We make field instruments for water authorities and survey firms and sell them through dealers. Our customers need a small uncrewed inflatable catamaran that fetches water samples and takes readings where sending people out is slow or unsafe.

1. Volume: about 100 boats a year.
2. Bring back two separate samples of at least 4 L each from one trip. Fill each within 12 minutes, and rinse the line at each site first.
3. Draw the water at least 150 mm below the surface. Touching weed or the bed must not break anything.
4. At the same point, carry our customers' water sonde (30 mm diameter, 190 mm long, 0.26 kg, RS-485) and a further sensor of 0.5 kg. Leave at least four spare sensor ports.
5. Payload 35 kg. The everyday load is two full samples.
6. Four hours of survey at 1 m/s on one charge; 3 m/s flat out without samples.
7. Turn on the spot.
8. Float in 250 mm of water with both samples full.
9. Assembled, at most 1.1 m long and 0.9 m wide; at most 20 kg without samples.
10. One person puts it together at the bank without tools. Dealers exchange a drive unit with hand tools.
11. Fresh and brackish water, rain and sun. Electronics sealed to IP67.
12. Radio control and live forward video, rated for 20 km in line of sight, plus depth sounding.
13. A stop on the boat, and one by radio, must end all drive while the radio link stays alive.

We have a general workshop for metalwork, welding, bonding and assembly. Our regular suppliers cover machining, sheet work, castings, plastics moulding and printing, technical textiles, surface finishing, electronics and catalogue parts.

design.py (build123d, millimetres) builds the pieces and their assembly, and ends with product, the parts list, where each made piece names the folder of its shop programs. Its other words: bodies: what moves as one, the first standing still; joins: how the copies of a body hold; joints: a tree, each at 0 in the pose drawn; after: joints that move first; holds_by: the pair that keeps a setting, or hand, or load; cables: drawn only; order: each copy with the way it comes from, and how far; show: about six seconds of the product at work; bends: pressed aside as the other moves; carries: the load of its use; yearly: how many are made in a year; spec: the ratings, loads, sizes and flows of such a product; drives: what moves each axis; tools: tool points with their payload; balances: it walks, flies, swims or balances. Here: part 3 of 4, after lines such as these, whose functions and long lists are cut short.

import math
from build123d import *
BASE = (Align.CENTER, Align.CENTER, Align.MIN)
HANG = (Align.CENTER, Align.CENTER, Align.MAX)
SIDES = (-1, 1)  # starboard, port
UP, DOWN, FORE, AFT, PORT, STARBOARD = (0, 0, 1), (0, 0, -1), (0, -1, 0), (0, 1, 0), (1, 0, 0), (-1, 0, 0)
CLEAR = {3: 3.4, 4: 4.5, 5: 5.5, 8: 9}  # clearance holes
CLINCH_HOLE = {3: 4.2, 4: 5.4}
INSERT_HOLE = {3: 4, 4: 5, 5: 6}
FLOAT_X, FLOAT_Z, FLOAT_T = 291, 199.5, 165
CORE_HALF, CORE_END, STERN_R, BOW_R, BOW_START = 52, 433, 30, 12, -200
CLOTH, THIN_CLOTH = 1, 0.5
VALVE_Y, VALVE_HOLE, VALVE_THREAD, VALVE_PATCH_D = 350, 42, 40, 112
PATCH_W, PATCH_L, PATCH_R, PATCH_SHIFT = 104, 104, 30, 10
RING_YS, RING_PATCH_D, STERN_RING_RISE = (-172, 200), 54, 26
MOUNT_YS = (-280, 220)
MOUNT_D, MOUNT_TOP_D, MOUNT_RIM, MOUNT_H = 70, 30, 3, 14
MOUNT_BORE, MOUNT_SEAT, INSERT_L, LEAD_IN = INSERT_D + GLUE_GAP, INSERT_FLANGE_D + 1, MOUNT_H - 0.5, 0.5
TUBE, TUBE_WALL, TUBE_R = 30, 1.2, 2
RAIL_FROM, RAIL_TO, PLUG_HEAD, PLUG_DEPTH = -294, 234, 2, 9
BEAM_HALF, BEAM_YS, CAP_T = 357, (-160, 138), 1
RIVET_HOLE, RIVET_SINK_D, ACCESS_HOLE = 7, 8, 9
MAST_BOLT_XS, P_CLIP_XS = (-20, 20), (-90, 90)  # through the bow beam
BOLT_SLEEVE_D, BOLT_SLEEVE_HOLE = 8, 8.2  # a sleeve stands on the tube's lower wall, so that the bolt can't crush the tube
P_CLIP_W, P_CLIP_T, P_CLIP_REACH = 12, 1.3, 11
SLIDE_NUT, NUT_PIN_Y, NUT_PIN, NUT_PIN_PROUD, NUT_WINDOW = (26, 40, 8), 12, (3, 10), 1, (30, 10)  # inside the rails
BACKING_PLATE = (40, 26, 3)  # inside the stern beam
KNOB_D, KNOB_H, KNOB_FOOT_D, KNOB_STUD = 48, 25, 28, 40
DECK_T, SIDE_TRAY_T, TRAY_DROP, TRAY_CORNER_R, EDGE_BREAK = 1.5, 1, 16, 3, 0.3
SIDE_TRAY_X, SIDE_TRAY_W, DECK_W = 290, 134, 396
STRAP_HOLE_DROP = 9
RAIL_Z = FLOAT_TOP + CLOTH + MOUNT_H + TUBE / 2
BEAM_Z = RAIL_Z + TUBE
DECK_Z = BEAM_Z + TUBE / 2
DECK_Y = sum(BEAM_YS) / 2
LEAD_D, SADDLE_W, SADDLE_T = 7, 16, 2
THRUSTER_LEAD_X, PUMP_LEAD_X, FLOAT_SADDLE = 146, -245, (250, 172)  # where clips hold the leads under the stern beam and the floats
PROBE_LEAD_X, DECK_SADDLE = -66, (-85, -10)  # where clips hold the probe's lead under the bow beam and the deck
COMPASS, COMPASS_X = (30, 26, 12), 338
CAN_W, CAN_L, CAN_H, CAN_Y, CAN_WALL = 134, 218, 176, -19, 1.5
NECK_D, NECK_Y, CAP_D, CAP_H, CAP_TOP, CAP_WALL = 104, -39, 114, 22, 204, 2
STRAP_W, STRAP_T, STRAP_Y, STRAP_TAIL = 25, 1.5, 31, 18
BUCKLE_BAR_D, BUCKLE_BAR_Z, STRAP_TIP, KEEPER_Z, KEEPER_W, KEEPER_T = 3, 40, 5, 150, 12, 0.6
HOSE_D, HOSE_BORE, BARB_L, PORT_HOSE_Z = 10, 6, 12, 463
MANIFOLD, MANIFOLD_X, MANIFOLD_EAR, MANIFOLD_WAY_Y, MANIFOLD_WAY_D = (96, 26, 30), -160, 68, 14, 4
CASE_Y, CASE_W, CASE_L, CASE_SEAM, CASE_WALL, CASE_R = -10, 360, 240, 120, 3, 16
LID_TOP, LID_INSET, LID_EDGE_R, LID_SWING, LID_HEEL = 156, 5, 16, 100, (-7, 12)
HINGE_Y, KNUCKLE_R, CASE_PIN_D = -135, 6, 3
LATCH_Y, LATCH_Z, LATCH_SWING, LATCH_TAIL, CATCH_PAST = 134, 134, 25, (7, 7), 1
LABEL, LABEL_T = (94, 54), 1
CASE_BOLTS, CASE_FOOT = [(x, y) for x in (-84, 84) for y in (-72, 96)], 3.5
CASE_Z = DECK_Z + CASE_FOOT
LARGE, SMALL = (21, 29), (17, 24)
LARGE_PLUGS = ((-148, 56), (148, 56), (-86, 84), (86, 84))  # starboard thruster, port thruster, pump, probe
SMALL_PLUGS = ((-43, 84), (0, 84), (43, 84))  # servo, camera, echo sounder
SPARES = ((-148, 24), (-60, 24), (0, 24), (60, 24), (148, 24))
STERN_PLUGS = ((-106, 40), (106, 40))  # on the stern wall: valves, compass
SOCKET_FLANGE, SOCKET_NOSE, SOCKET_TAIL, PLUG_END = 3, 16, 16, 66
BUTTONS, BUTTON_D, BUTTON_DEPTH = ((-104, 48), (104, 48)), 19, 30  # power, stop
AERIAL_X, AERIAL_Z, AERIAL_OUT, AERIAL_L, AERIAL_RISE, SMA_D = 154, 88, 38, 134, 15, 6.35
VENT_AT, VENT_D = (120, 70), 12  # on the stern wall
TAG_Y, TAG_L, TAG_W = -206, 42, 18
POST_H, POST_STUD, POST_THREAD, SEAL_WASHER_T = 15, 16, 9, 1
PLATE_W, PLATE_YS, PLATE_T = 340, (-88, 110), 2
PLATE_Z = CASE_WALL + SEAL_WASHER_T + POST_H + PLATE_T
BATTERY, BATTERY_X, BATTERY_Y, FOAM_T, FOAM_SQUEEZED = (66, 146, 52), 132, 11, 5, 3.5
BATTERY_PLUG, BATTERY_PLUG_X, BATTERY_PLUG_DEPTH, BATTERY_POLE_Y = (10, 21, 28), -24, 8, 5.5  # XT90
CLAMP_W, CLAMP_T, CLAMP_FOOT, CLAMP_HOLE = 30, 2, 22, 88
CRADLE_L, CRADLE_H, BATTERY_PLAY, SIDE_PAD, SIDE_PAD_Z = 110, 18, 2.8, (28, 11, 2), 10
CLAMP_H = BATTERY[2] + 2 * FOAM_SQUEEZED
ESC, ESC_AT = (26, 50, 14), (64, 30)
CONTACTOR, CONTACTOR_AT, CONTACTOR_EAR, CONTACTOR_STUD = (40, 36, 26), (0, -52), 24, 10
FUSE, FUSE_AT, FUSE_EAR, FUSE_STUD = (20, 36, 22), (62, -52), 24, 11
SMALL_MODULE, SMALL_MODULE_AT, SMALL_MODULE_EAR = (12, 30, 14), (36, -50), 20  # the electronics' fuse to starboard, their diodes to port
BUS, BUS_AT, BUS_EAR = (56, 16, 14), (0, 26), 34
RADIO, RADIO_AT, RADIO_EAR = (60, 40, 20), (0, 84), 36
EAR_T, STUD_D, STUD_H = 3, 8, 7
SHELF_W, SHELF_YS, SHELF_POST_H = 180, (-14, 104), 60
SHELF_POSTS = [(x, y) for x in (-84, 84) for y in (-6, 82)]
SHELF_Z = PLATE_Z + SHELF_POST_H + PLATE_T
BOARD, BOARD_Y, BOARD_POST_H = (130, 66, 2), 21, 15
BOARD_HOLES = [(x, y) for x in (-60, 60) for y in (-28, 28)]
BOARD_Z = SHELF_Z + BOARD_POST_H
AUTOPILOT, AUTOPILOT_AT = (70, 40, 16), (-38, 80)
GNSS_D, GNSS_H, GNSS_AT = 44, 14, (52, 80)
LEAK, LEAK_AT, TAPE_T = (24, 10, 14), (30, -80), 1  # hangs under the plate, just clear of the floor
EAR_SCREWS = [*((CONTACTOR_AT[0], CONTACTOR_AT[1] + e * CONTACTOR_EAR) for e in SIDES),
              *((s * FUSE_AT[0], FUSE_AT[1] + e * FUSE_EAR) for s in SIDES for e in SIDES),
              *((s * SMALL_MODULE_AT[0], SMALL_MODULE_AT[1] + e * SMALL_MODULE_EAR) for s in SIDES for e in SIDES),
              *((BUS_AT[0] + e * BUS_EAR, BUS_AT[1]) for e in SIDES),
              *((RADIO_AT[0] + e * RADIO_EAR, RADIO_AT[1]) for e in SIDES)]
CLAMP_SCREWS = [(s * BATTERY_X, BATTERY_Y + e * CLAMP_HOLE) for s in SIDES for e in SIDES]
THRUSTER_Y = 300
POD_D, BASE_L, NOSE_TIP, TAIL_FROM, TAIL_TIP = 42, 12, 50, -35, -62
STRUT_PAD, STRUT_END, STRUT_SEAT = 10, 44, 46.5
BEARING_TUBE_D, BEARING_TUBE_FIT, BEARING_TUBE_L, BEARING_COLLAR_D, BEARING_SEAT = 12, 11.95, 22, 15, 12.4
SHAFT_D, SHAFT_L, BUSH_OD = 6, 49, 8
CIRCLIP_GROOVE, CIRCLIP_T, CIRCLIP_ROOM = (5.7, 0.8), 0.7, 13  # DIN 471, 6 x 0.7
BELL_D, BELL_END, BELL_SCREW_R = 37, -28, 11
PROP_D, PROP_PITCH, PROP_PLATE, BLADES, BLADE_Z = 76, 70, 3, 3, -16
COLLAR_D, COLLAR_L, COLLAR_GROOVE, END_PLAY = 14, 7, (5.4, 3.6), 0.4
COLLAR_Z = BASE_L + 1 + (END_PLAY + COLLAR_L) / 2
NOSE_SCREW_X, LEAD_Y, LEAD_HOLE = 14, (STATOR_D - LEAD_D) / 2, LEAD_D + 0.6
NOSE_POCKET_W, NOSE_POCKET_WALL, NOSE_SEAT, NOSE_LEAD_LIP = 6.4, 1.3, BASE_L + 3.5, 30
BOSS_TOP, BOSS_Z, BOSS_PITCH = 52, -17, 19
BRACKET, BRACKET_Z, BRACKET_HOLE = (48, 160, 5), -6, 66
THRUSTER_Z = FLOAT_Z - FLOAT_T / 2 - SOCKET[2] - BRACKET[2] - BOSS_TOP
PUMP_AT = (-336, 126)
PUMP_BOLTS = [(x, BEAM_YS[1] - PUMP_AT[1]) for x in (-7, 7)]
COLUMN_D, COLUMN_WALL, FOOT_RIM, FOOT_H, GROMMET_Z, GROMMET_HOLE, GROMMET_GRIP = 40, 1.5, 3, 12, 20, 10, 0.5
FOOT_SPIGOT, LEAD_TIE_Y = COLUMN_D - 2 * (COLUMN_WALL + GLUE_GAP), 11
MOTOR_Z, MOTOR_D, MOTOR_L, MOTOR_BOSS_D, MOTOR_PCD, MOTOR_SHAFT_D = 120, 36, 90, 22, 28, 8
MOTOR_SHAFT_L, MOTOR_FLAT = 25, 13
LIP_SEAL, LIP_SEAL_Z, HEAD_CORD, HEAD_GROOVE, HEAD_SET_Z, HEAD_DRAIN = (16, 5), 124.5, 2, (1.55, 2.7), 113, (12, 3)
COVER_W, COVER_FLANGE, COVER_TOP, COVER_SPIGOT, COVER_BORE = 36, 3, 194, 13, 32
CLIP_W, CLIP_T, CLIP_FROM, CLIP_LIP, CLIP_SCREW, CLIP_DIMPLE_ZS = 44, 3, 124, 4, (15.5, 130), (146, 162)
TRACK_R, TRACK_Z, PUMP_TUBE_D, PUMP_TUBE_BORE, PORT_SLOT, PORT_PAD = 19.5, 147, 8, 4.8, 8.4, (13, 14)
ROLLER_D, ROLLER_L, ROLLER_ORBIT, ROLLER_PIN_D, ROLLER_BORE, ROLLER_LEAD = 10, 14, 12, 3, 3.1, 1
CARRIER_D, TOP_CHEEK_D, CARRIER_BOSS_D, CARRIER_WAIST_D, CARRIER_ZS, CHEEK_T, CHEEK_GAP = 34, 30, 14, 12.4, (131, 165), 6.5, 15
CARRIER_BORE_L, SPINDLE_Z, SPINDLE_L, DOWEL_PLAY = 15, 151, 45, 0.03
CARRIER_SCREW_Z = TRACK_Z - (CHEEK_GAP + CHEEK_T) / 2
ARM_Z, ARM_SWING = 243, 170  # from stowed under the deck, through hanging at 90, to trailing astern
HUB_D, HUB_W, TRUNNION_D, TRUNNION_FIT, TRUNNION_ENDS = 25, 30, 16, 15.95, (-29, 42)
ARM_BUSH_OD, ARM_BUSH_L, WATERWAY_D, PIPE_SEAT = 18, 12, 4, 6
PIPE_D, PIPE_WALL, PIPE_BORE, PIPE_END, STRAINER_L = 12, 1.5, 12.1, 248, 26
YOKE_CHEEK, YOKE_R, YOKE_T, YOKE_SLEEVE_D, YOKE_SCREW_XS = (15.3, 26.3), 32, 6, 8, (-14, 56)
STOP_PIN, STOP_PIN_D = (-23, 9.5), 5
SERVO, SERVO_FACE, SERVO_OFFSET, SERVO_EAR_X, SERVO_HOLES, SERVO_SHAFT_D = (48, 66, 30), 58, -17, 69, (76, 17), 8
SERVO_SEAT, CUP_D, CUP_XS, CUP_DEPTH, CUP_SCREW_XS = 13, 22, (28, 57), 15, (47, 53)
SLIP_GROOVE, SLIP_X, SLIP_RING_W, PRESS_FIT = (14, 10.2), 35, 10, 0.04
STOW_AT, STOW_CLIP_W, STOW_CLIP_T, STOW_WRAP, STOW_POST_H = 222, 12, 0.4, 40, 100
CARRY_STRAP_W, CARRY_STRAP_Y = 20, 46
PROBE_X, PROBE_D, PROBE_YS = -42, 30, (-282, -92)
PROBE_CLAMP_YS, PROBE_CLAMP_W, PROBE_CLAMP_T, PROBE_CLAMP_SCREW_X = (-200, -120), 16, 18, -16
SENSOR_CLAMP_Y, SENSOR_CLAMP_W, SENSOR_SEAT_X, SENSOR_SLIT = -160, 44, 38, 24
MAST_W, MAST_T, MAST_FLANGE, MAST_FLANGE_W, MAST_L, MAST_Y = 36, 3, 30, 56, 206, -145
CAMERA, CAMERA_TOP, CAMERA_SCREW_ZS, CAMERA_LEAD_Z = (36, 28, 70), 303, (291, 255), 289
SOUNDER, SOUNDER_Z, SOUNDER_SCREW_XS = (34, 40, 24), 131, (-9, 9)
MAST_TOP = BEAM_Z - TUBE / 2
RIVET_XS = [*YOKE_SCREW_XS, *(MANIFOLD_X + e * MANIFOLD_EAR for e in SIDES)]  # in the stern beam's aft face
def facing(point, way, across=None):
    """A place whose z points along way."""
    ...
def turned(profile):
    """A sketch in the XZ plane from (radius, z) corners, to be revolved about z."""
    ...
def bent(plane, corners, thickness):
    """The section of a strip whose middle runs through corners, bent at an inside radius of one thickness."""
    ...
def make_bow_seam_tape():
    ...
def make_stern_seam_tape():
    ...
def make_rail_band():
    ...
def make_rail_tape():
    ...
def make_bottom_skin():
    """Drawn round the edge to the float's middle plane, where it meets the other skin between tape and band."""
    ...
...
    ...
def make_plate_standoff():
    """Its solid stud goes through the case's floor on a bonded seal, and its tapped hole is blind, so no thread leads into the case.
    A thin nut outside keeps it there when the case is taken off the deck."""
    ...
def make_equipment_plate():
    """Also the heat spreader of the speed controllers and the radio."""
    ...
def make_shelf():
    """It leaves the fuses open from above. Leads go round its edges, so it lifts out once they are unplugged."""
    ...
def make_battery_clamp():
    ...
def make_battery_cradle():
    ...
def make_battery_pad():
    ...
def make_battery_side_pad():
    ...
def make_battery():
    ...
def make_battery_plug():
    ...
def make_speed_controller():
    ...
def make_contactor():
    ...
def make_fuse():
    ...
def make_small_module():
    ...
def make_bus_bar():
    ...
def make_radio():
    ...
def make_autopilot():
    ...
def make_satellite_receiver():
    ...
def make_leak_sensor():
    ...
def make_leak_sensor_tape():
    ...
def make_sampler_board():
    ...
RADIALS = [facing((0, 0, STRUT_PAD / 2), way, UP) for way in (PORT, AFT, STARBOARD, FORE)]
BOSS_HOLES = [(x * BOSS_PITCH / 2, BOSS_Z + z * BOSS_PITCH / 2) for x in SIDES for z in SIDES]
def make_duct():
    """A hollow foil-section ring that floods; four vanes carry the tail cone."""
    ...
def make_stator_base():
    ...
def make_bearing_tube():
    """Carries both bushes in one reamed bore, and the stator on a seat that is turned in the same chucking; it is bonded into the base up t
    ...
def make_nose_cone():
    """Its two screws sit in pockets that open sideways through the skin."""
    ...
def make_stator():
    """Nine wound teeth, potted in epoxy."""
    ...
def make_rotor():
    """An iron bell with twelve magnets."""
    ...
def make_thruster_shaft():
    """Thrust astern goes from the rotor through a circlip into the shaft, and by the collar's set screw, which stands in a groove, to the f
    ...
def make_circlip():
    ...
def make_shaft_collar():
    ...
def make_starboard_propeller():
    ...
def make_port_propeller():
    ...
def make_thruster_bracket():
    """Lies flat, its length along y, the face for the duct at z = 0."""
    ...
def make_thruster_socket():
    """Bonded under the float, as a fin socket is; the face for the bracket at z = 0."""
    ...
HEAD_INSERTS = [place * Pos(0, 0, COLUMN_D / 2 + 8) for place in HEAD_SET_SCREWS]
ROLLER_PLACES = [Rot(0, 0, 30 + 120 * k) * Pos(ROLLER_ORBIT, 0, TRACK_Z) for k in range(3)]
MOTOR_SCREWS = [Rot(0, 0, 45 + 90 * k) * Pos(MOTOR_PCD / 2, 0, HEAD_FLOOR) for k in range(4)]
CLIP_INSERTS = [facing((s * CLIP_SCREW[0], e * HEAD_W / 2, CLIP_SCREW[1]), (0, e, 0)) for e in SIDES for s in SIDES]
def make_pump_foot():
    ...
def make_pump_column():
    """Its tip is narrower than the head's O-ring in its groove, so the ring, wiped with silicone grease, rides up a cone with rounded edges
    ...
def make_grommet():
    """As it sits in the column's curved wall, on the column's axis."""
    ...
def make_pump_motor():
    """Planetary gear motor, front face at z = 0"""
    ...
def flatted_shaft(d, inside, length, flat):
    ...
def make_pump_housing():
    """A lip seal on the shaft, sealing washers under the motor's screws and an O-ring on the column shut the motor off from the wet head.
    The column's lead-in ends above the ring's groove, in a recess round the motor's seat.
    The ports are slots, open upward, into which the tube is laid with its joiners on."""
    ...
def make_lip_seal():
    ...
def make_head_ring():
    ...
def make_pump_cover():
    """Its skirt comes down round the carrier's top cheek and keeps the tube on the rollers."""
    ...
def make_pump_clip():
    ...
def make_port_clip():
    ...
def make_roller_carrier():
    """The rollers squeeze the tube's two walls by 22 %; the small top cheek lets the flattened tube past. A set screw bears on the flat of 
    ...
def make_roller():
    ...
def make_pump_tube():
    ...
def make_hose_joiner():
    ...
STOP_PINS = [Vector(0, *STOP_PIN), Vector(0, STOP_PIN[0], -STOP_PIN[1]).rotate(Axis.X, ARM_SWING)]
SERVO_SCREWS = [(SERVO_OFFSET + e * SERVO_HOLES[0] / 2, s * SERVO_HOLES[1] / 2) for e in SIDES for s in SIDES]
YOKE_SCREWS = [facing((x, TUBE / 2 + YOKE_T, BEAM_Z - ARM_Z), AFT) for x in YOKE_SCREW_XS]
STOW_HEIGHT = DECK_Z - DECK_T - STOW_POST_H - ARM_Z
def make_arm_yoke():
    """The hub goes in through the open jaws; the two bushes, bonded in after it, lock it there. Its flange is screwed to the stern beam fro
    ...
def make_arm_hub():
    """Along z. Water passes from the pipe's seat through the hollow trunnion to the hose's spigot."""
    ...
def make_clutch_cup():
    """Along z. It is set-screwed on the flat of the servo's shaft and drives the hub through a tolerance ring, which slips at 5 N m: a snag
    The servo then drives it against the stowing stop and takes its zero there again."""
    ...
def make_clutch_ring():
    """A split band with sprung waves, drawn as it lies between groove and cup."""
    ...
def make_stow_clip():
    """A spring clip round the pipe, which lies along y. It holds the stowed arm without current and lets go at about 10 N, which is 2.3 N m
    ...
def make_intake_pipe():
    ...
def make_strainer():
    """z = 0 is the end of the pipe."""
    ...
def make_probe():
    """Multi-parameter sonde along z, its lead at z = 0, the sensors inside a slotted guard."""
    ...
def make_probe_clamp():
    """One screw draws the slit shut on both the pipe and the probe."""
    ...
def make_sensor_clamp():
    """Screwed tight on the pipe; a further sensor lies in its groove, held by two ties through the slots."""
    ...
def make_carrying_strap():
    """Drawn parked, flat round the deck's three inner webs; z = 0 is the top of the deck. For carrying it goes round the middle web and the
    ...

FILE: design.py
def make_servo():
    """In the pivot's coordinates; the output points to -x."""
    with BuildPart() as servo:
        with BuildSketch(Plane.YZ.offset(SERVO_FACE)):
            with Locations((SERVO_OFFSET, 0)):
                RectangleRounded(*SERVO[1:], 3)
        extrude(amount=SERVO[0])
        with BuildSketch(Plane.YZ.offset(SERVO_EAR_X)):
            with Locations((SERVO_OFFSET, 0)):
                RectangleRounded(SERVO_HOLES[0] + 10, SERVO[2], 2)
            with Locations(*SERVO_SCREWS):
                Circle(CLEAR[4] / 2, mode=Mode.SUBTRACT)
        extrude(amount=3)
        with Locations(facing((SERVO_FACE, 0, 0), STARBOARD)):
            Hole(SERVO_SHAFT_D / 2 + 0.05, 12)
    return servo.part


# ---------------------------------------------------------------- camera and echo sounder

MAST_HOLES = [*((0, z) for z in CAMERA_SCREW_ZS), *((x, SOUNDER_Z) for x in SOUNDER_SCREW_XS)]


def make_camera_bracket():
    """z = 0 is its top, y = 0 the aft face of its leg."""
    t = MAST_T
    with BuildPart() as bracket:
        extrude(bent(Plane.YZ, [(-MAST_FLANGE, -t / 2), (-t / 2, -t / 2), (-t / 2, -MAST_L)], t), amount=MAST_W / 2, both=True)
        with Locations((0, -MAST_FLANGE, 0)):
            Box(MAST_FLANGE_W, MAST_FLANGE - 3 * t, t, align=(Align.CENTER, Align.MIN, Align.MAX))
        with Locations(*((x, BEAM_YS[0] - MAST_Y) for x in MAST_BOLT_XS)):
            Hole(CLEAR[5] / 2, t)
        with Locations(*(facing((x, 0, z - MAST_TOP), AFT) for x, z in MAST_HOLES)):
            Hole(CLEAR[4] / 2, t)
    return bracket.part


def make_camera():
    """z = 0 is its top, y = 0 its back."""
    with BuildPart() as camera:
        with BuildSketch(Plane.XZ) as face:
            Rectangle(CAMERA[0], CAMERA[2], align=(Align.CENTER, Align.MAX))
            fillet(face.vertices().group_by(Axis.Y)[0], CAMERA[0] / 2 - 1)
        extrude(amount=CAMERA[1])
        chamfer(camera.edges().group_by(Axis.Y)[0], 2)
        with Locations(facing((0, -CAMERA[1], -20), FORE)):
            Cone(11, 9, 3, align=BASE)  # lens
        with Locations(facing((CAMERA[0] / 2, -CAMERA[1] / 2, CAMERA_LEAD_Z - CAMERA_TOP), PORT)):
            Cylinder(5, 4, align=BASE)  # gland
        with Locations(*(facing((0, 0, z - CAMERA_TOP), AFT) for z in CAMERA_SCREW_ZS)):
            Hole(2, 9)
    return camera.part


def make_echo_sounder():
    with BuildPart() as sounder:
        Box(*SOUNDER, align=(Align.CENTER, Align.MAX, Align.CENTER))
        fillet(sounder.edges().filter_by(Axis.Z).group_by(Axis.Y)[0], SOUNDER[0] / 2 - 1)
        with Locations(*(facing((x, 0, 0), AFT) for x in SOUNDER_SCREW_XS)):
            Hole(2, 9)
    return sounder.part


# ---------------------------------------------------------------- standard parts

def button_screw(d, length):
    """ISO 7380"""
    with BuildPart() as screw:
        revolve(turned([(0, -length), (0.4 * d, -length), (d / 2, 0.12 * d - length), (d / 2, 0), (0.95 * d, 0), (0.95 * d, 0.1 * d), (0.75 * d, 0.36 * d), (0.4 * d, 0.55 * d), (0, 0.55 * d)]))
        with BuildSketch(Plane.XY.offset(0.55 * d)):
            RegularPolygon({3: 2, 4: 2.5, 5: 3}[d] / 2, 6, major_radius=False)
        extrude(amount=-0.35 * d, mode=Mode.SUBTRACT)
    return screw.part


def make_tapping_screw():
    with BuildPart() as screw:
        revolve(turned([(0, -9.5), (0.3, -9.5), (1.45, -7.2), (1.45, 0), (2.75, 0), (2.75, 1.3), (1.8, 2.4), (0, 2.4)]))
        with Locations((0, 0, 2.4)):
            Box(3, 0.7, 2.4, mode=Mode.SUBTRACT)
            Box(0.7, 3, 2.4, mode=Mode.SUBTRACT)
    return screw.part


def set_screw(d, length):
    """ISO 4026"""
    with BuildPart() as screw:
        revolve(turned([(0, -length), (0.38 * d, -length), (d / 2, 0.12 * d - length), (d / 2, 0), (0, 0)]))
        with BuildSketch():
            RegularPolygon(d / 4, 6, major_radius=False)
        extrude(amount=-0.4 * length, mode=Mode.SUBTRACT)
    return screw.part


def sleeve(bore, *steps):
    """A washer, bush, insert or round nut: each step is (diameter, from z, to z)."""
    with BuildPart() as part:
        for d, start, end in steps:
            with Locations((0, 0, start)):
                Cylinder(d / 2, end - start, align=BASE)
        Hole(bore / 2)
    return part.part


def make_rivet_nut():
    """As set; z = 0 is the face of the tube."""
    r = RIVET_HOLE / 2
    with BuildPart() as nut:
        revolve(turned([(2.5, 0), (RIVET_SINK_D / 2, 0), (r, r - RIVET_SINK_D / 2), (r, -10), (2.5, -10)]))
    return nut.part


def cable_tie(bundle):
    """Drawn tight round a lead or hose along z, its tail cut off."""
    with BuildPart() as tie:
        Cylinder(bundle / 2 + 1.2, 3.6)
        with Locations((bundle / 2 + 2.5, 0)):
            Box(4.6, 6.4, 6.2)
        Hole(bundle / 2)
    return tie.part


def dowel(d, length):
    """ISO 2338"""
    with BuildPart() as pin:
        Cylinder(d / 2, length, align=BASE)
        chamfer(pin.edges().filter_by(GeomType.CIRCLE), d / 10)
    return pin.part


def make_spring_pin():
    """ISO 8752, as driven in."""
    d, length = NUT_PIN[0] + PRESS_FIT, NUT_PIN[1]
    with BuildPart() as pin:
        Cylinder(d / 2, length, align=HANG)
        chamfer(pin.edges().filter_by(GeomType.CIRCLE), 0.25)
        Hole(d / 2 - 0.6)
        Box(d, 0.3, length, align=(Align.MIN, Align.CENTER, Align.MAX), mode=Mode.SUBTRACT)
    return pin.part


def lock_nut(d, flats, steel, height):
    """ISO 10511"""
    hexagon = panel_nut(d, flats, steel)
    with BuildPart() as nut:
        add(hexagon)
        revolve(turned([(d / 2, steel), (0.47 * flats, steel), (0.4 * flats, height), (d / 2, height)]))
    return nut.part


# ---------------------------------------------------------------- where the pieces sit

FLOATS = [Pos(s * FLOAT_X, 0, FLOAT_Z) for s in SIDES]
FLOAT_DECKS = [place * Pos(0, 0, FLOAT_T / 2) for place in FLOATS]
HALVES = [place * Rot(0, flip, 0) for place in FLOATS for flip in (0, 180)]
RINGS = [place * Rot(0, 0, turn) * Pos(CORE_HALF, y * (-1 if turn else 1)) for place in FLOATS for turn in (0, 180) for y in RING_YS]
STERN_RINGS = [place * Pos(0, CORE_END) * Rot(STERN_RING_RISE, 0, 90) for place in FLOATS]
MOUNTS = [deck * Pos(0, y, CLOTH) for deck in FLOAT_DECKS for y in MOUNT_YS]
CROSSINGS = [(s * FLOAT_X, y) for s in SIDES for y in BEAM_YS]
SLIDE_NUTS = [Pos(x, y, RAIL_Z + TUBE / 2 - TUBE_WALL - SLIDE_NUT[2]) * Rot(0, 0, 180 if y > 0 else 0) for x, y in CROSSINGS]
RIVET_NUTS = [facing((x, BEAM_YS[1] + TUBE / 2, BEAM_Z), AFT) for x in RIVET_XS]
BOW_BOLTS = [Pos(x, BEAM_YS[0], BEAM_Z - TUBE / 2) for x in MAST_BOLT_XS + P_CLIP_XS]
P_CLIPS = [Pos(x, BEAM_YS[0], BEAM_Z - TUBE / 2) * Rot(0, 0, turn) for x, turn in zip(P_CLIP_XS, (180, 0))]
CANISTERS = [Pos(s * SIDE_TRAY_X, CAN_Y, DECK_Z) for s in SIDES]
STRAPS = [place * Pos(0, STRAP_Y) * Rot(0, 0, turn) for place, turn in zip(CANISTERS, (0, 180))]
STRAP_BOLTS = [place * facing((CAN_W / 2, 0, -STRAP_HOLE_DROP), PORT) for place in STRAPS]
CASE = Pos(0, CASE_Y, CASE_Z)
PLATE = CASE * Pos(0, 0, PLATE_Z)
CRADLES = [PLATE * Pos(s * BATTERY_X, BATTERY_Y, CLAMP_T) for s in SIDES]
BATTERIES = [place * Pos(0, 0, FOAM_SQUEEZED) * Rot(0, 0, turn) for place, turn in zip(CRADLES, (180, 0))]
SIDE_PADS = [place * Rot(0, 0, turn + half) * facing(((width + BATTERY_PLAY) / 2, 0, SIDE_PAD_Z), STARBOARD, AFT)
             for turn, width in ((0, BATTERY[0]), (90, BATTERY[1])) for place in CRADLES for half in (0, 180)]
SHELF = CASE * Pos(0, 0, SHELF_Z)
LARGE_AT = [CASE * on_bow_wall(x, z) for x, z in LARGE_PLUGS]
SMALL_AT = [*(CASE * on_bow_wall(x, z) for x, z in SMALL_PLUGS), *(CASE * on_stern_wall(x, z) for x, z in STERN_PLUGS)]
SPARE_AT = [CASE * on_bow_wall(x, z) for x, z in SPARES]
BUTTON_AT = [CASE * on_bow_wall(x, z) for x, z in BUTTONS]
AERIAL_AT = [CASE * on_bow_wall(s * AERIAL_X, AERIAL_Z) * Rot(0, 0, 90 + s * (90 - AERIAL_RISE)) for s in SIDES]
VENT = CASE * on_stern_wall(*VENT_AT)
BEHIND_WALL = Pos(0, 0, -CASE_WALL) * Rot(180, 0, 0)
TAGS = [(LARGE_PLUGS[0], 190), (LARGE_PLUGS[1], 0), (LARGE_PLUGS[2], -50), (LARGE_PLUGS[3], -8), (SMALL_PLUGS[1], 235)]
THRUSTERS = [Pos(s * FLOAT_X, THRUSTER_Y, THRUSTER_Z) * Rot(90, 0, 0) for s in SIDES]
BRACKETS = [Pos(s * FLOAT_X, THRUSTER_Y - BRACKET_Z, THRUSTER_Z + BOSS_TOP) for s in SIDES]
PUMP = Pos(*PUMP_AT, DECK_Z)
PIVOT = Pos(0, BEAM_YS[1], ARM_Z)
STOW = PIVOT * Pos(0, -STOW_AT)
MAST = Pos(0, MAST_Y, MAST_TOP)
FLIP = Rot(180, 0, 0)
CABLE_CLIPS = [*(Pos(x, BEAM_YS[1], BEAM_Z - TUBE / 2) * FLIP for x in (-THRUSTER_LEAD_X, THRUSTER_LEAD_X, PUMP_LEAD_X)),
               *(Pos(s * FLOAT_SADDLE[0], FLOAT_SADDLE[1], FLOAT_Z - FLOAT_T / 2) * FLIP * Rot(0, 0, 90) for s in SIDES),
               Pos(PROBE_LEAD_X, BEAM_YS[0], BEAM_Z - TUBE / 2) * FLIP, Pos(*DECK_SADDLE, DECK_Z - DECK_T) * FLIP]

if __name__ == "__main__":
    bow_tape, stern_tape, rail_band, rail_tape, core = make_bow_seam_tape(), make_stern_seam_tape(), make_rail_band(), make_rail_tape(), make_drop_stitch_core()
    top_skin, bottom_skin, valve_patch, mount_patch = make_top_skin(), make_bottom_skin(), make_valve_patch(), make_mount_patch()
    valve, valve_cup, deck_pad, bow_pad = make_valve(), make_valve_cup(), make_deck_pad(), make_bow_pad()
    ring_patch, d_ring, mount_base, mount_insert = make_ring_patch(), make_d_ring(), make_mount_base(), make_mount_insert()
    rail, rail_plug, beam_cap, side_tray, knob = make_rail(), make_rail_plug(), make_beam_cap(), make_side_tray(), make_knob()
    slide_nut, nut_pad, nut_shoe, spring_pin = make_slide_nut(), make_nut_pad(), make_nut_shoe(), make_spring_pin()
    canister, canister_cap, strap, keeper, buckle, hook = make_canister(), make_canister_cap(), make_strap(), make_strap_keeper(), make_buckle(), make_buckle_hook()
    latch, case_pin, button, aerial, tag, socket_cap = make_latch(), dowel(CASE_PIN_D, RIB_SPAN), make_button(), make_aerial(), make_cable_tag(), make_socket_cap()
    large = [panel_socket(LARGE), panel_nut(LARGE[0], 25, 4), plug_body(LARGE), coupling_ring(LARGE), gland_nut(LARGE)]
    small = [panel_socket(SMALL), panel_nut(SMALL[0], 21, 4), plug_body(SMALL), coupling_ring(SMALL), gland_nut(SMALL)]
    button_nut, aerial_nut = panel_nut(BUTTON_D, 22, 3), panel_nut(SMA_D, 8, 2)
    battery, battery_pad, battery_clamp, controller, fuse = make_battery(), make_battery_pad(), make_battery_clamp(), make_speed_controller(), make_fuse()
    duct, stator_base, bearing_tube, nose_cone, stator, rotor = make_duct(), make_stator_base(), make_bearing_tube(), make_nose_cone(), make_stator(), make_rotor()
    shaft, collar, bracket, thruster_socket = make_thruster_shaft(), make_shaft_collar(), make_thruster_bracket(), make_thruster_socket()
    cradle, side_pad, roller, joiner, probe_clamp = make_battery_cradle(), make_battery_side_pad(), make_roller(), make_hose_joiner(), make_probe_clamp()
    m3x8, m3x10, m3x16, m4x10, m4x16, m4x25 = (button_screw(*size) for size in ((3, 8), (3, 10), (3, 16), (4, 10), (4, 16), (4, 25)))
    m5x8, m5x12, m5x16, m5x45 = (button_screw(5, length) for length in (8, 12, 16, 45))
    tapping, m3_set, m4_set, m4_nut, m5_nut, thin_nut = make_tapping_screw(), set_screw(3, 4), set_screw(4, 8), lock_nut(4, 7, 3.2, 5), lock_nut(5, 8, 4.7, 6.2), panel_nut(5, 8, CASE_FOOT - 1)
    rivet_nut, circlip, cable_clip, p_clip, battery_plug, small_module = make_rivet_nut(), make_circlip(), make_cable_clip(), make_p_clip(), make_battery_plug(), make_small_module()
    m3_clinch, m4_clinch = sleeve(3, (6.3, 0, 1.5), (CLINCH_HOLE[3], -0.9, 0)), sleeve(4, (7.9, 0, 2), (CLINCH_HOLE[4], -0.9, 0))
    m3_insert, m4_insert, m5_insert = (sleeve(d, (INSERT_HOLE[d], -d - 2, 0)) for d in (3, 4, 5))
    small_bush = sleeve(SHAFT_D + 0.05, (12, 0, 1), (BUSH_OD + PRESS_FIT, -5, 0))
    arm_bush = sleeve(TRUNNION_D + 0.04, (24, 0, 1), (ARM_BUSH_OD, 1 - ARM_BUSH_L, 0))
    yoke_sleeve, bolt_sleeve = sleeve(CLEAR[5], (YOKE_SLEEVE_D, -YOKE_T, 0)), sleeve(CLEAR[5], (BOLT_SLEEVE_D, 0, TUBE))
    seal_washer, motor_washer, strap_washer, foot_washer = sleeve(5, (10, 0, SEAL_WASHER_T)), sleeve(3, (6.4, 0, SEAL_WASHER_T)), sleeve(4.3, (12, 0, 1)), sleeve(5.3, (10, 0, 1))
    plate_post, shelf_post, board_post = make_plate_standoff(), panel_nut(3, 5.5, SHELF_POST_H), panel_nut(3, 5.5, BOARD_POST_H)
    roller_pin, stop_pin = dowel(ROLLER_PIN_D, CHEEK_GAP + 2 * CHEEK_T), dowel(STOP_PIN_D, 50)
    board_posts = [SHELF * Pos(x, y + BOARD_Y) for x, y in BOARD_HOLES]

    assembly = Compound(children=[
        Pos(0, DECK_Y, DECK_Z) * make_deck_tray(),  # Deck tray-1
        *[Pos(s * SIDE_TRAY_X, DECK_Y, DECK_Z) * side_tray for s in SIDES],  # Side tray
        Pos(0, BEAM_YS[0], BEAM_Z) * make_bow_beam(),  # Bow beam-1
        Pos(0, BEAM_YS[1], BEAM_Z) * make_stern_beam(),  # Stern beam-1
        Pos(PUMP_AT[0], BEAM_YS[1], DECK_Z - TUBE_WALL - BACKING_PLATE[2]) * make_backing_plate(),  # Backing plate-1
        *[facing((s * (BEAM_HALF - CAP_T), y, BEAM_Z), (s, 0, 0), AFT) * beam_cap for y in BEAM_YS for s in SIDES],  # Beam cap
        *[place * rivet_nut for place in RIVET_NUTS],  # Rivet nut
        *[Pos(s * FLOAT_X, 0, RAIL_Z) * rail for s in SIDES],  # Rail
        *[facing((s * FLOAT_X, y, RAIL_Z), way, UP) * rail_plug for s in SIDES for y, way in ((RAIL_FROM, FORE), (RAIL_TO, AFT))],  # Rail plug
        *[place * slide_nut for place in SLIDE_NUTS],  # Slide nut
        *[place * Pos(0, NUT_PIN_Y, SLIDE_NUT[2] + NUT_PIN_PROUD) * spring_pin for place in SLIDE_NUTS],  # Nut pin
        *[place * Pos(0, 0, -FOAM_SQUEEZED) * nut_pad for place in SLIDE_NUTS],  # Nut pad
        *[Pos(x, y, RAIL_Z - TUBE / 2 + TUBE_WALL) * nut_shoe for x, y in CROSSINGS],  # Nut shoe
        *[Pos(x, y, DECK_Z) * knob for x, y in CROSSINGS],  # Beam knob
        *[place * Pos(0, 0, MOUNT_H + TUBE) * knob for place in MOUNTS],  # Float knob
        *[place * Pos(0, 0, TUBE_WALL) * bolt_sleeve for place in BOW_BOLTS],  # Bolt sleeve
        *[place * Pos(0, 0, TUBE_WALL + TUBE) * m5x45 for place in BOW_BOLTS],  # Bow bolt
        *[place * Pos(0, 0, -under) * FLIP * m5_nut for place, under in zip(BOW_BOLTS, (MAST_T, MAST_T, 2 * P_CLIP_T, 2 * P_CLIP_T))],  # Bow nut
        *[place * p_clip for place in P_CLIPS],  # P-clip
        Pos(COMPASS_X, BEAM_YS[1], DECK_Z) * make_compass(),  # Compass-1
        *[place * cable_clip for place in CABLE_CLIPS],  # Cable clip

        *[place * top_skin for place in FLOATS],  # Float top skin
        *[place * Rot(0, 180, 0) * bottom_skin for place in FLOATS],  # Float bottom skin
        *[place * core for place in FLOATS],  # Drop-stitch core
        *[place * bow_tape for place in FLOATS],  # Bow seam tape
        *[place * stern_tape for place in FLOATS],  # Stern seam tape
        *[place * rail_band for place in HALVES],  # Float rail band
        *[place * rail_tape for place in HALVES],  # Float rail tape
        *[deck * Pos(0, VALVE_Y) * valve_patch for deck in FLOAT_DECKS],  # Valve patch
        *[deck * Pos(0, VALVE_Y, CLOTH) * valve for deck in FLOAT_DECKS],  # Air valve
        *[deck * Pos(0, VALVE_Y, -CLOTH - THIN_CLOTH) * valve_cup for deck in FLOAT_DECKS],  # Valve cup
        *[deck * deck_pad for deck in FLOAT_DECKS],  # Deck pad
        *[deck * bow_pad for deck in FLOAT_DECKS],  # Bow pad
        *[deck * Pos(0, y + math.copysign(PATCH_SHIFT, y)) * mount_patch for deck in FLOAT_DECKS for y in MOUNT_YS],  # Mount patch
        *[place * mount_base for place in MOUNTS],  # Mount base
        *[place * mount_insert for place in MOUNTS],  # Mount insert
        *[place * ring_patch for place in RINGS],  # Ring patch
        *[place * ring_patch for place in STERN_RINGS],  # Stern ring patch
        *[place * d_ring for place in RINGS + STERN_RINGS],  # D ring

        *[place * canister for place in CANISTERS],  # Canister
        *[place * Pos(0, NECK_Y, CAP_TOP) * canister_cap for place in CANISTERS],  # Canister cap
        *[place * strap for place in STRAPS],  # Strap
        *[place * Pos(-CAN_W / 2, 0, KEEPER_Z) * keeper for place in STRAPS],  # Strap keeper
        *[place * Pos(-CAN_W / 2, 0) * buckle for place in STRAPS],  # Buckle
        *[place * Pos(-CAN_W / 2, 0) * hook for place in STRAPS],  # Buckle hook
        *[place * Pos(0, 0, STRAP_T) * strap_washer for place in STRAP_BOLTS],  # Strap washer
        *[place * Pos(0, 0, -SIDE_TRAY_T) * FLIP * m4x10 for place in STRAP_BOLTS],  # Strap screw
        *[place * Pos(0, 0, STRAP_T + 1) * m4_nut for place in STRAP_BOLTS],  # Lock nut
        make_starboard_hose(),  # Starboard hose-1
        make_port_hose(),  # Port hose-1

        make_feed_hose(),  # Feed hose-1
        make_intake_hose(),  # Intake hose-1
        PIVOT * facing((TRUNNION_ENDS[0] - 4.5, 0, 0), PORT, DOWN) * cable_tie(HOSE_D),  # Hose tie-1
        Pos(MANIFOLD_X, BEAM_YS[1] + TUBE / 2, BEAM_Z) * make_valve_manifold(),  # Valve manifold-1
        *[place * Pos(0, 0, EAR_T) * m5x12 for place in RIVET_NUTS[2:]],  # Manifold screw

        CASE * make_case_base(),  # Case base-1
        CASE * make_case_lid(),  # Case lid-1
        CASE * make_lid_seal(),  # Lid seal-1
        CASE * Pos(0, 0, LID_TOP - LABEL_T) * make_name_plate(),  # Name plate-1
        CASE * Pos(0, CASE_L / 2 + 8, 92) * make_case_handle(),  # Case handle-1
        *[CASE * Pos(x, LATCH_Y, LATCH_Z) * latch for x in RIB_MIDDLES],  # Latch
        *[CASE * facing((x - RIB_SPAN / 2, y, z), PORT) * case_pin for y, z in ((HINGE_Y, CASE_SEAM), (LATCH_Y, LATCH_Z)) for x in RIB_MIDDLES],  # Case pin
        *[place * large[0] for place in LARGE_AT],  # Large socket
        *[place * BEHIND_WALL * large[1] for place in LARGE_AT],  # Large socket nut
        *[place * large[2] for place in LARGE_AT],  # Large plug
        *[place * large[3] for place in LARGE_AT],  # Large plug ring
        *[place * large[4] for place in LARGE_AT],  # Large plug gland
        *[place * small[0] for place in SMALL_AT + SPARE_AT],  # Small socket
        *[place * BEHIND_WALL * small[1] for place in SMALL_AT + SPARE_AT],  # Small socket nut
        *[place * small[2] for place in SMALL_AT],  # Small plug
        *[place * small[3] for place in SMALL_AT],  # Small plug ring
        *[place * small[4] for place in SMALL_AT],  # Small plug gland
        *[place * socket_cap for place in SPARE_AT],  # Socket cap
        *[facing((x, TAG_Y, CASE_Z + z), FORE, PORT) * Rot(0, 0, turn) * tag for (x, z), turn in TAGS],  # Cable tag
        BUTTON_AT[0] * button,  # Power button-1
        BUTTON_AT[1] * button,  # Stop button-1
        *[place * BEHIND_WALL * button_nut for place in BUTTON_AT],  # Button nut
        *[place * aerial for place in AERIAL_AT],  # Aerial
        *[place * BEHIND_WALL * aerial_nut for place in AERIAL_AT],  # Aerial nut
        VENT * make_vent(),  # Case vent-1
        VENT * BEHIND_WALL * panel_nut(VENT_D, 15, 3),  # Vent nut-1

        *[CASE * Pos(x, y, -1) * foot_washer for x, y in CASE_BOLTS],  # Foot washer
        *[CASE * Pos(x, y, -CASE_FOOT) * thin_nut for x, y in CASE_BOLTS],  # Foot nut
        *[CASE * Pos(x, y, -CASE_FOOT - DECK_T) * FLIP * m5_nut for x, y in CASE_BOLTS],  # Case nut
        *[CASE * Pos(x, y, CASE_WALL) * seal_washer for x, y in CASE_BOLTS],  # Sealing washer
        *[CASE * Pos(x, y, CASE_WALL + SEAL_WASHER_T) * plate_post for x, y in CASE_BOLTS],  # Plate standoff
        PLATE * Pos(0, 0, -PLATE_T) * make_equipment_plate(),  # Equipment plate-1
        *[PLATE * Pos(x, y) * m5x8 for x, y in CASE_BOLTS],  # Plate screw
        *[PLATE * Pos(x, y, -PLATE_T) * FLIP * m3_clinch for x, y in EAR_SCREWS],  # Clinch nut M3
        *[PLATE * Pos(x, y, -PLATE_T) * FLIP * m4_clinch for x, y in CLAMP_SCREWS],  # Clinch nut M4
        *[PLATE * Pos(x, y, EAR_T) * m3x8 for x, y in EAR_SCREWS],  # Module screw
        *[place * Pos(0, 0, -CLAMP_T) * cradle for place in CRADLES],  # Battery cradle
        *[place * battery for place in BATTERIES],  # Battery
        *[place * Pos(BATTERY_PLUG_X, 0, BATTERY[2] - BATTERY_PLUG_DEPTH) * battery_plug for place in BATTERIES],  # Battery plug
        *[place * Pos(0, 0, z) * battery_pad for z in (0, CLAMP_H - FOAM_T) for place in CRADLES],  # Battery pad
        *[place * side_pad for place in SIDE_PADS],  # Battery side pad
        *[place * battery_clamp for place in CRADLES],  # Battery clamp
        *[PLATE * Pos(x, y, 2 * CLAMP_T) * m4x10 for x, y in CLAMP_SCREWS],  # Battery screw
        *[PLATE * Pos(s * ESC_AT[0], ESC_AT[1]) * controller for s in SIDES],  # Speed controller
        *[PLATE * Pos(s * FUSE_AT[0], FUSE_AT[1]) * fuse for s in SIDES],  # Fuse
        PLATE * Pos(-SMALL_MODULE_AT[0], SMALL_MODULE_AT[1]) * small_module,  # Electronics fuse-1
        PLATE * Pos(*SMALL_MODULE_AT) * small_module,  # Diode module-1
        PLATE * Pos(*CONTACTOR_AT) * make_contactor(),  # Contactor-1
        PLATE * Pos(*BUS_AT) * make_bus_bar(),  # Bus bar-1
        PLATE * Pos(*RADIO_AT) * make_radio(),  # Radio-1
        *[PLATE * Pos(x, y) * shelf_post for x, y in SHELF_POSTS],  # Shelf standoff
        SHELF * Pos(0, 0, -PLATE_T) * make_shelf(),  # Shelf-1
        *[PLATE * Pos(x, y, -PLATE_T) * FLIP * m3x8 for x, y in SHELF_POSTS],  # Standoff screw
        *[SHELF * Pos(x, y) * m3x8 for x, y in SHELF_POSTS],  # Standoff screw
        *[place * Pos(0, 0, -PLATE_T) * FLIP * m3x8 for place in board_posts],  # Standoff screw
        *[place * Pos(0, 0, BOARD_POST_H + BOARD[2]) * m3x8 for place in board_posts],  # Standoff screw
        *[place * board_post for place in board_posts],  # Board standoff
        CASE * Pos(0, BOARD_Y, BOARD_Z) * make_sampler_board(),  # Sampler board-1
        SHELF * Pos(*AUTOPILOT_AT) * make_autopilot(),  # Autopilot-1
        SHELF * Pos(*GNSS_AT) * make_satellite_receiver(),  # Satellite receiver-1
        PLATE * Pos(*LEAK_AT, -PLATE_T) * FLIP * make_leak_sensor_tape(),  # Leak sensor tape-1
        PLATE * Pos(*LEAK_AT, -PLATE_T - TAPE_T) * FLIP * make_leak_sensor(),  # Leak sensor-1

        *[place * Pos(0, 0, BRACKET[2]) * thruster_socket for place in BRACKETS],  # Thruster socket
        *[place * Pos(0, e * BRACKET_HOLE, BRACKET[2]) * FLIP * m5_insert for place in BRACKETS for e in SIDES],  # Socket insert
        *[place * bracket for place in BRACKETS],  # Thruster bracket
        *[place * Pos(0, e * BRACKET_HOLE) * FLIP * m5x12 for place in BRACKETS for e in SIDES],  # Bracket screw
        *[place * duct for place in THRUSTERS],  # Thruster duct
        *[place * facing((x, BOSS_TOP, z), AFT) * m3_insert for place in THRUSTERS for x, z in BOSS_HOLES],  # Duct insert
        *[place * facing((x, BOSS_TOP + BRACKET[2], z), AFT) * m3x10 for place in THRUSTERS for x, z in BOSS_HOLES],  # Duct screw
        *[place * stator_base for place in THRUSTERS],  # Stator base
        *[place * bearing_tube for place in THRUSTERS],  # Bearing tube
        *[place * radial * Pos(0, 0, STRUT_SEAT) * tapping for place in THRUSTERS for radial in RADIALS],  # Strut screw
        *[place * stator for place in THRUSTERS],  # Thruster stator
        *[place * end * small_bush for place in THRUSTERS for end in (Pos(0, 0, BASE_L), Pos(0, 0, -BEARING_TUBE_L) * FLIP)],  # Shaft bush
        *[place * rotor for place in THRUSTERS],  # Thruster rotor
        *[place * Pos(0, 0, BELL_END) * shaft for place in THRUSTERS],  # Thruster shaft
        *[place * Pos(0, 0, BELL_END - CIRCLIP_T) * circlip for place in THRUSTERS],  # Shaft circlip
        *[place * Pos(0, 0, COLLAR_Z - COLLAR_L / 2) * collar for place in THRUSTERS],  # Shaft collar
        *[place * facing((COLLAR_GROOVE[0] / 2 + 4, 0, COLLAR_Z), PORT) * m3_set for place in THRUSTERS],  # Collar set screw
        THRUSTERS[0] * make_starboard_propeller(),  # Starboard propeller-1
        THRUSTERS[1] * make_port_propeller(),  # Port propeller-1
        *[place * Pos(s * BELL_SCREW_R, 0, BELL_END - PROP_PLATE) * FLIP * m3x8 for place in THRUSTERS for s in SIDES],  # Propeller screw
        *[place * nose_cone for place in THRUSTERS],  # Nose cone
        *[place * Pos(s * NOSE_SCREW_X, 0, NOSE_SEAT) * tapping for place in THRUSTERS for s in SIDES],  # Nose screw

        PUMP * make_pump_foot(),  # Pump foot-1
        *[PUMP * Pos(x, y, -TUBE_WALL - BACKING_PLATE[2]) * FLIP * m4x10 for x, y in PUMP_BOLTS],  # Pump screw
        PUMP * make_pump_column(),  # Pump column-1
        PUMP * Pos(0, 0, GROMMET_Z) * make_grommet(),  # Grommet-1
        PUMP * facing((0, LEAD_TIE_Y, GROMMET_Z), AFT, PORT) * cable_tie(LEAD_D),  # Lead tie-1
        PUMP * Pos(0, 0, MOTOR_Z) * make_pump_motor(),  # Pump motor-1
        PUMP * facing((0, 0, MOTOR_Z), UP, AFT) * flatted_shaft(MOTOR_SHAFT_D, 7, MOTOR_SHAFT_L, MOTOR_FLAT),  # Pump motor shaft-1
        PUMP * make_pump_housing(),  # Pump housing-1
        PUMP * Pos(0, 0, LIP_SEAL_Z) * make_lip_seal(),  # Shaft seal-1
        PUMP * Pos(0, 0, MOTOR_Z - HEAD_GROOVE[1] / 2) * make_head_ring(),  # Head O-ring-1
        *[PUMP * place * motor_washer for place in MOTOR_SCREWS],  # Motor sealing washer
        *[PUMP * place * Pos(0, 0, SEAL_WASHER_T) * m3x16 for place in MOTOR_SCREWS],  # Motor screw
        *[PUMP * place * m4_insert for place in HEAD_INSERTS],  # Head insert
        *[PUMP * place * m4_set for place in HEAD_INSERTS],  # Head set screw
        PUMP * make_roller_carrier(),  # Roller carrier-1
        PUMP * facing((0, MOTOR_SHAFT_D / 2 + 7, CARRIER_SCREW_Z), AFT) * m4_set,  # Carrier set screw-1
        *[PUMP * place * roller for place in ROLLER_PLACES],  # Roller
        *[PUMP * place * Pos(0, 0, -CHEEK_GAP / 2 - CHEEK_T) * roller_pin for place in ROLLER_PLACES],  # Roller pin
        PUMP * Pos(0, 0, SPINDLE_Z) * dowel(SHAFT_D, SPINDLE_L),  # Pump spindle-1
        PUMP * Pos(0, 0, TRACK_Z) * make_pump_tube(),  # Pump tube-1
        PUMP * make_pump_cover(),  # Pump cover-1
        PUMP * Pos(0, 0, COVER_TOP) * small_bush,  # Shaft bush-5
        PUMP * Rot(0, 0, 180) * make_pump_clip(),  # Pump clip-1
        PUMP * make_port_clip(),  # Port clip-1
        *[PUMP * place * m3_insert for place in CLIP_INSERTS],  # Clip insert
        *[PUMP * place * Pos(0, 0, CLIP_T) * m3x8 for place in CLIP_INSERTS],  # Clip screw
        *[facing(pump_port(s, -CLIP_T), AFT) * joiner for s in SIDES],  # Hose joiner

        PIVOT * make_arm_yoke(),  # Arm yoke-1
        *[PIVOT * place * yoke_sleeve for place in YOKE_SCREWS],  # Yoke sleeve
        *[PIVOT * place * m5x16 for place in YOKE_SCREWS],  # Yoke screw
        *[PIVOT * facing((s * YOKE_CHEEK[1], 0, 0), (s, 0, 0)) * arm_bush for s in SIDES],  # Arm bush
        *[PIVOT * facing(pin - Vector(25, 0, 0), PORT) * stop_pin for pin in STOP_PINS],  # Stop pin
        PIVOT * facing((0, 0, 0), PORT, DOWN) * make_arm_hub(),  # Arm hub-1
        PIVOT * facing((SLIP_X, 0, 0), PORT, DOWN) * make_clutch_ring(),  # Clutch ring-1
        PIVOT * facing((0, 0, 0), PORT, DOWN) * make_clutch_cup(),  # Clutch cup-1
        *[PIVOT * facing((x, 0, -CUP_D / 2), DOWN) * m4_set for x in CUP_SCREW_XS],  # Cup set screw
        PIVOT * facing((0, -PIPE_SEAT, 0), FORE) * make_intake_pipe(),  # Intake pipe-1
        PIVOT * facing((0, -PIPE_END, 0), FORE) * make_strainer(),  # Strainer-1
        PIVOT * facing((PROBE_X, PROBE_YS[1], 0), FORE) * make_probe(),  # Probe-1
        *[PIVOT * Pos(0, y) * probe_clamp for y in PROBE_CLAMP_YS],  # Probe clamp
        PIVOT * Pos(0, SENSOR_CLAMP_Y) * make_sensor_clamp(),  # Sensor clamp-1
        *[PIVOT * Pos(PROBE_CLAMP_SCREW_X, y, -PROBE_CLAMP_T / 2) * FLIP * m4x25 for y in PROBE_CLAMP_YS],  # Clamp screw
        PIVOT * Pos(-PROBE_CLAMP_SCREW_X, SENSOR_CLAMP_Y, -PROBE_CLAMP_T / 2) * FLIP * m4x25,  # Clamp screw-3
        *[PIVOT * Pos(PROBE_CLAMP_SCREW_X, y, PROBE_CLAMP_T / 2) * m4_nut for y in PROBE_CLAMP_YS],  # Lock nut
        PIVOT * make_servo(),  # Arm servo-1
        PIVOT * facing((SERVO_FACE, 0, 0), STARBOARD, DOWN) * flatted_shaft(SERVO_SHAFT_D, 12, SERVO_SEAT + 1, SERVO_SEAT),  # Servo output-1
        *[PIVOT * facing((SERVO_EAR_X + 3, y, z), PORT) * m4x16 for y, z in SERVO_SCREWS],  # Servo screw
        *[PIVOT * facing((SERVO_EAR_X - 7, y, z), STARBOARD) * m4_nut for y, z in SERVO_SCREWS],  # Lock nut
        PIVOT * Pos(-PROBE_CLAMP_SCREW_X, SENSOR_CLAMP_Y, PROBE_CLAMP_T / 2) * m4_nut,  # Lock nut-9
        STOW * Pos(0, 0, STOW_HEIGHT) * panel_nut(4, 7, STOW_POST_H),  # Stow standoff-1
        STOW * make_stow_clip(),  # Stow clip-1
        STOW * Pos(0, 0, STOW_HEIGHT - STOW_CLIP_T) * FLIP * m4x10,  # Stow screw-1
        STOW * Pos(0, 0, DECK_Z - ARM_Z) * m4x10,  # Stow screw-2
        Pos(0, CARRY_STRAP_Y, DECK_Z) * make_carrying_strap(),  # Carrying strap-1

        MAST * make_camera_bracket(),  # Camera bracket-1
        Pos(0, MAST_Y - MAST_T, CAMERA_TOP) * make_camera(),  # Camera-1
        Pos(0, MAST_Y - MAST_T, SOUNDER_Z) * make_echo_sounder(),  # Echo sounder-1
        *[facing((x, MAST_Y, z), AFT) * m4x10 for x, z in MAST_HOLES],  # Sensor screw
    ])


# ---------------------------------------------------------------- the product

def made(folder, material, finish, **more):
    return {"folder": folder, "material": material, "finish": finish, **more}


def bought(name, material, finish, grams, *threads, **more):
    return {"bought": name, "material": material, "finish": finish, "grams": grams, **({"threads": list(threads)} if threads else {}), **more}


def standard(name):
    return {"bought": name, "material": "stainless steel 316", "finish": "stainless steel"}


def thread(d, pitch, start, end, male=False):
    """A number for start and end stands for that z on the piece's axis."""
    start, end = ((0, 0, p) if isinstance(p, (int, float)) else tuple(p) for p in (start, end))
    return {"male": male, "d": d, "pitch": pitch, "from": start, "to": end}


def copies(name, *numbers):
    return [f"{name}-{n}" for n in numbers]


def share(name, each, k, first=1):
    """The copies of a piece that belong to the k-th float, beam or thruster."""
    return copies(name, *range(first + each * k, first + each * (k + 1)))


def put(names, way, travel):
    return {"put": [names] if isinstance(names, str) else names, "from": way, "travel": travel}


def point(place):
    return tuple(place.position)


def connector_pieces(size_name, size, code, grams):
    d, unit = size[0], f"{code} IP68 cable plug"
    return {
        f"{size_name} socket": bought(f"{code} IP68 panel socket with gasket", "PA6", "black plastic", grams, thread(d, 1, 0, -11, True), thread(d, 1, SOCKET_FLANGE, SOCKET_NOSE, True)),
        f"{size_name} socket nut": bought(f"panel nut M{d}x1", "PA6", "black plastic", 1, thread(d, 1, 0, 4)),
        f"{size_name} plug": bought(unit, "PA6", "black plastic", grams),
        f"{size_name} plug ring": bought(unit, "PA6", BLUE, 4, thread(d, 1, 6, 22)),
        f"{size_name} plug gland": bought(unit, "PA6", BLUE, 3),
    }


STEEL, MARINE, SHEET_ALU = "stainless steel 304", "stainless steel 316", "aluminium 5052-H32"
POLISHED, WHITE, BLACK, BLUE, TURQUOISE, YELLOW = "polished stainless steel", "white plastic", "#26262b plastic", "#1f7fdc plastic", "#5fe6d2 plastic", "#ffcc12 plastic"
MILKY, SILICONE, CASE_BLACK = "#e6e4d2 translucent plastic", "#f0f0ea rubber", "#33333b plastic"
THRUSTER_MOTOR = "flooded brushless outrunner motor, stator 30 x 18, 14.8 V 300 W 20 A, 0.5 N m, sensorless"
PUMP_MOTOR = "planetary gear motor 36 mm, 12 V 24 W, 19:1, 300 rpm, 0.6 N m, with stainless shaft, Hall speed sensor and suppressor capacitors"
KNOB = bought("star knob 48, M8x40 stainless stud", "PA6", BLACK, 42, thread(8, 1.25, 0, -KNOB_STUD, True))
ARM_SERVO = "waterproof servo 14.8 V 20 W, 6 N m, metal gears 300:1, absolute magnetic encoder"
PIECES = {
    # All float cloth is PVC-coated polyester, which a drag knife cuts along the paths that are written for the laser
    "Float top skin": made("float_top_skin", "fabric", WHITE),
    "Float bottom skin": made("float_bottom_skin", "fabric", WHITE),
    "Bow seam tape": made("bow_seam_tape", "fabric", WHITE),
    "Stern seam tape": made("stern_seam_tape", "fabric", WHITE),
    "Float rail band": made("float_rail_band", "fabric", TURQUOISE),
    "Float rail tape": made("float_rail_tape", "fabric", TURQUOISE),
    "Drop-stitch core": bought("drop-stitch cloth 150 mm, polyester, cut to the float's plan", "fabric", "light grey fabric", 170),
    "Valve patch": made("valve_patch", "fabric", "#55505c plastic"),
    "Air valve": bought("Halkey-Roberts inflation valve with cap", "PVC", "#eceaf0 plastic", 35, thread(VALVE_THREAD, 2, -3, -20, True)),
    "Valve cup": bought("backing cup for Halkey-Roberts valve", "PVC", "grey plastic", 18, thread(VALVE_THREAD, 2, 0, -22)),
    "Deck pad": made("deck_pad", "foam", "#ff5a0a plastic"),  # EVA
    "Bow pad": made("bow_pad", "foam", TURQUOISE),
    "Mount patch": made("mount_patch", "fabric", WHITE),
    "Mount base": made("mount_base", "PVC", WHITE),
    "Mount insert": made("mount_insert", MARINE, "stainless steel", threads=[thread(8, 1.25, 0, INSERT_L)]),
    "Ring patch": bought("D-ring patch for inflatables, 54 mm", "PVC", TURQUOISE, 5),
    "Stern ring patch": bought("D-ring patch for inflatables, 54 mm", "PVC", "#c9c9cf plastic", 5),
    "D ring": bought("D-ring patch for inflatables, 54 mm", MARINE, "stainless steel", 5),
    "Rail": made("rail", STEEL, POLISHED),
    "Rail plug": bought("ribbed end plug for tube 30 x 30 x 1.2, chrome-plated", "ABS", "chrome", 4),
    "Bow beam": made("bow_beam", STEEL, POLISHED),
    "Stern beam": made("stern_beam", STEEL, POLISHED),
    "Beam cap": made("beam_cap", STEEL, POLISHED),
    "Backing plate": made("backing_plate", STEEL, "stainless steel"),
    "Slide nut": made("slide_nut", STEEL, "stainless steel", threads=[thread(8, 1.25, 0, SLIDE_NUT[2])]),
    "Nut pin": bought("slotted spring pin ISO 8752 3 x 10, stainless", "stainless spring steel", "stainless steel", 0.35),
    "Nut pad": made("nut_pad", "foam", "black foam"),  # closed-cell EPDM
    "Nut shoe": made("nut_shoe", "PA12", BLACK),
    "Deck tray": made("deck_tray", STEEL, POLISHED),
    "Side tray": made("side_tray", STEEL, POLISHED),
    "Beam knob": KNOB,
    "Float knob": KNOB,
    "Rivet nut": bought("blind rivet nut M5, small countersunk head, stainless, as set", MARINE, "stainless steel", 1.6, thread(5, 0.8, -4, -10)),
    "Bolt sleeve": bought("spacer sleeve 5.5 x 8 x 30", MARINE, "stainless steel", 6.3),
    "Cable clip": bought("snap-in clip for 7 mm cable, to be bonded", "PVC", BLACK, 0.8),
    "P-clip": bought("P-clip for 7 mm cable, M5, nylon", "PA66", BLACK, 0.8),
    "Compass": bought("three-axis compass, potted, IP67, 5 V 0.1 W", "ASA", BLACK, 15),
    "Canister": bought("wide-mouth carboy 5 L with handle", "PP", MILKY, 270, thread(NECK_D, 3, (0, NECK_Y, CAP_TOP - CAP_H), (0, NECK_Y, CAP_TOP - CAP_WALL), True)),
    "Canister cap": bought("screw cap 104 mm with hose port and vent", "PP", WHITE, 45, thread(NECK_D, 3, -CAP_H, -CAP_WALL)),
    "Strap": made("strap", "fabric", "#1fae8c fabric"),  # polyester webbing
    "Strap keeper": bought("elastic keeper loop for 25 mm webbing", "fabric", "#1fae8c fabric", 0.5),
    "Buckle": bought("cam buckle 25 mm with hook", "zinc", "#c0281e paint", 22),
    "Buckle hook": bought("cam buckle 25 mm with hook", MARINE, "stainless steel", 8),
    "Strap washer": bought("large washer M4, ISO 7093", MARINE, "stainless steel", 0.8),
    "Starboard hose": bought("silicone hose 6 x 10, cut to length", "silicone", SILICONE, 37),
    "Port hose": bought("silicone hose 6 x 10, cut to length", "silicone", SILICONE, 52),
    "Feed hose": bought("silicone hose 6 x 10, cut to length", "silicone", SILICONE, 16),
    "Intake hose": bought("silicone hose 6 x 10, cut to length", "silicone", SILICONE, 36),
    "Hose tie": bought("cable tie 3.6 x 140, nylon, 180 N", "PA66", BLACK, 0.3, flexible=True),
    "Lead tie": bought("cable tie 3.6 x 140, nylon, 180 N", "PA66", BLACK, 0.3, flexible=True),  # behind the grommet, takes a pull on the pump's lead
    "Valve manifold": bought("manifold of three solenoid isolation valves for water, bore 4, barbs 6, EPDM diaphragms, two shut and one open at rest, coils 15 V 3 W, IP67", "PP", BLACK, 260),
    "Hose joiner": bought("barbed reducer 4.8 to 6 mm", "PP", WHITE, 1),
    "Case base": bought("IP67 hard case 376 x 256 x 158, base, drilled for its fittings", "ABS", CASE_BLACK, 800),
    "Case handle": bought("IP67 hard case 376 x 256 x 158, base, drilled for its fittings", "ABS", CASE_BLACK, 40),
    "Case lid": bought("IP67 hard case 376 x 256 x 158, lid", "ABS", CASE_BLACK, 510),
    "Lid seal": bought("sponge cord seal of the hard case, EPDM", "foam", "black rubber", 8),
    "Latch": bought("latch of the hard case", "PA6", CASE_BLACK, 14),
    "Case pin": bought("knurled hinge pin 3 x 55 of the hard case", MARINE, "stainless steel", 3),
    "Name plate": made("name_plate", "PET", WHITE),
    **connector_pieces("Large", LARGE, "SP21 500 V 30 A", 16),
    **connector_pieces("Small", SMALL, "SP17 500 V 5 A", 10),
    "Socket cap": bought("SP17 sealing cap", "PA6", BLUE, 3, thread(SMALL[0], 1, 5, SOCKET_NOSE)),
    "Cable tag": bought("flag label for cables", "PET", WHITE, 0.4),
    "Power button": bought("latching push switch 19 mm, IP67, 24 V 10 A", MARINE, "stainless steel", 22, thread(BUTTON_D, 1, 0, -18, True)),
    "Stop button": bought("latching push switch 19 mm, IP67, 24 V 10 A", MARINE, "stainless steel", 22, thread(BUTTON_D, 1, 0, -18, True)),
    "Button nut": bought("panel nut M19x1", MARINE, "stainless steel", 3, thread(BUTTON_D, 1, 0, 3)),
    "Aerial": bought("hinged whip antenna 2.4 GHz on a sealed SMA bulkhead socket", "TPE", BLACK, 20, thread(SMA_D, 0.7, 0, -12, True)),
    "Aerial nut": bought("SMA nut 1/4-36", MARINE, "stainless steel", 0.5, thread(SMA_D, 0.7, 0, 2)),
    "Case vent": bought("membrane vent M12, IP68", "PA6", BLACK, 2, thread(VENT_D, 1.5, 0, -9, True)),
    "Vent nut": bought("panel nut M12x1.5", "PA6", BLACK, 0.5, thread(VENT_D, 1.5, 0, 3)),
    "Sealing washer": bought("bonded sealing washer M5, EPDM on stainless", MARINE, "stainless steel", 0.5),
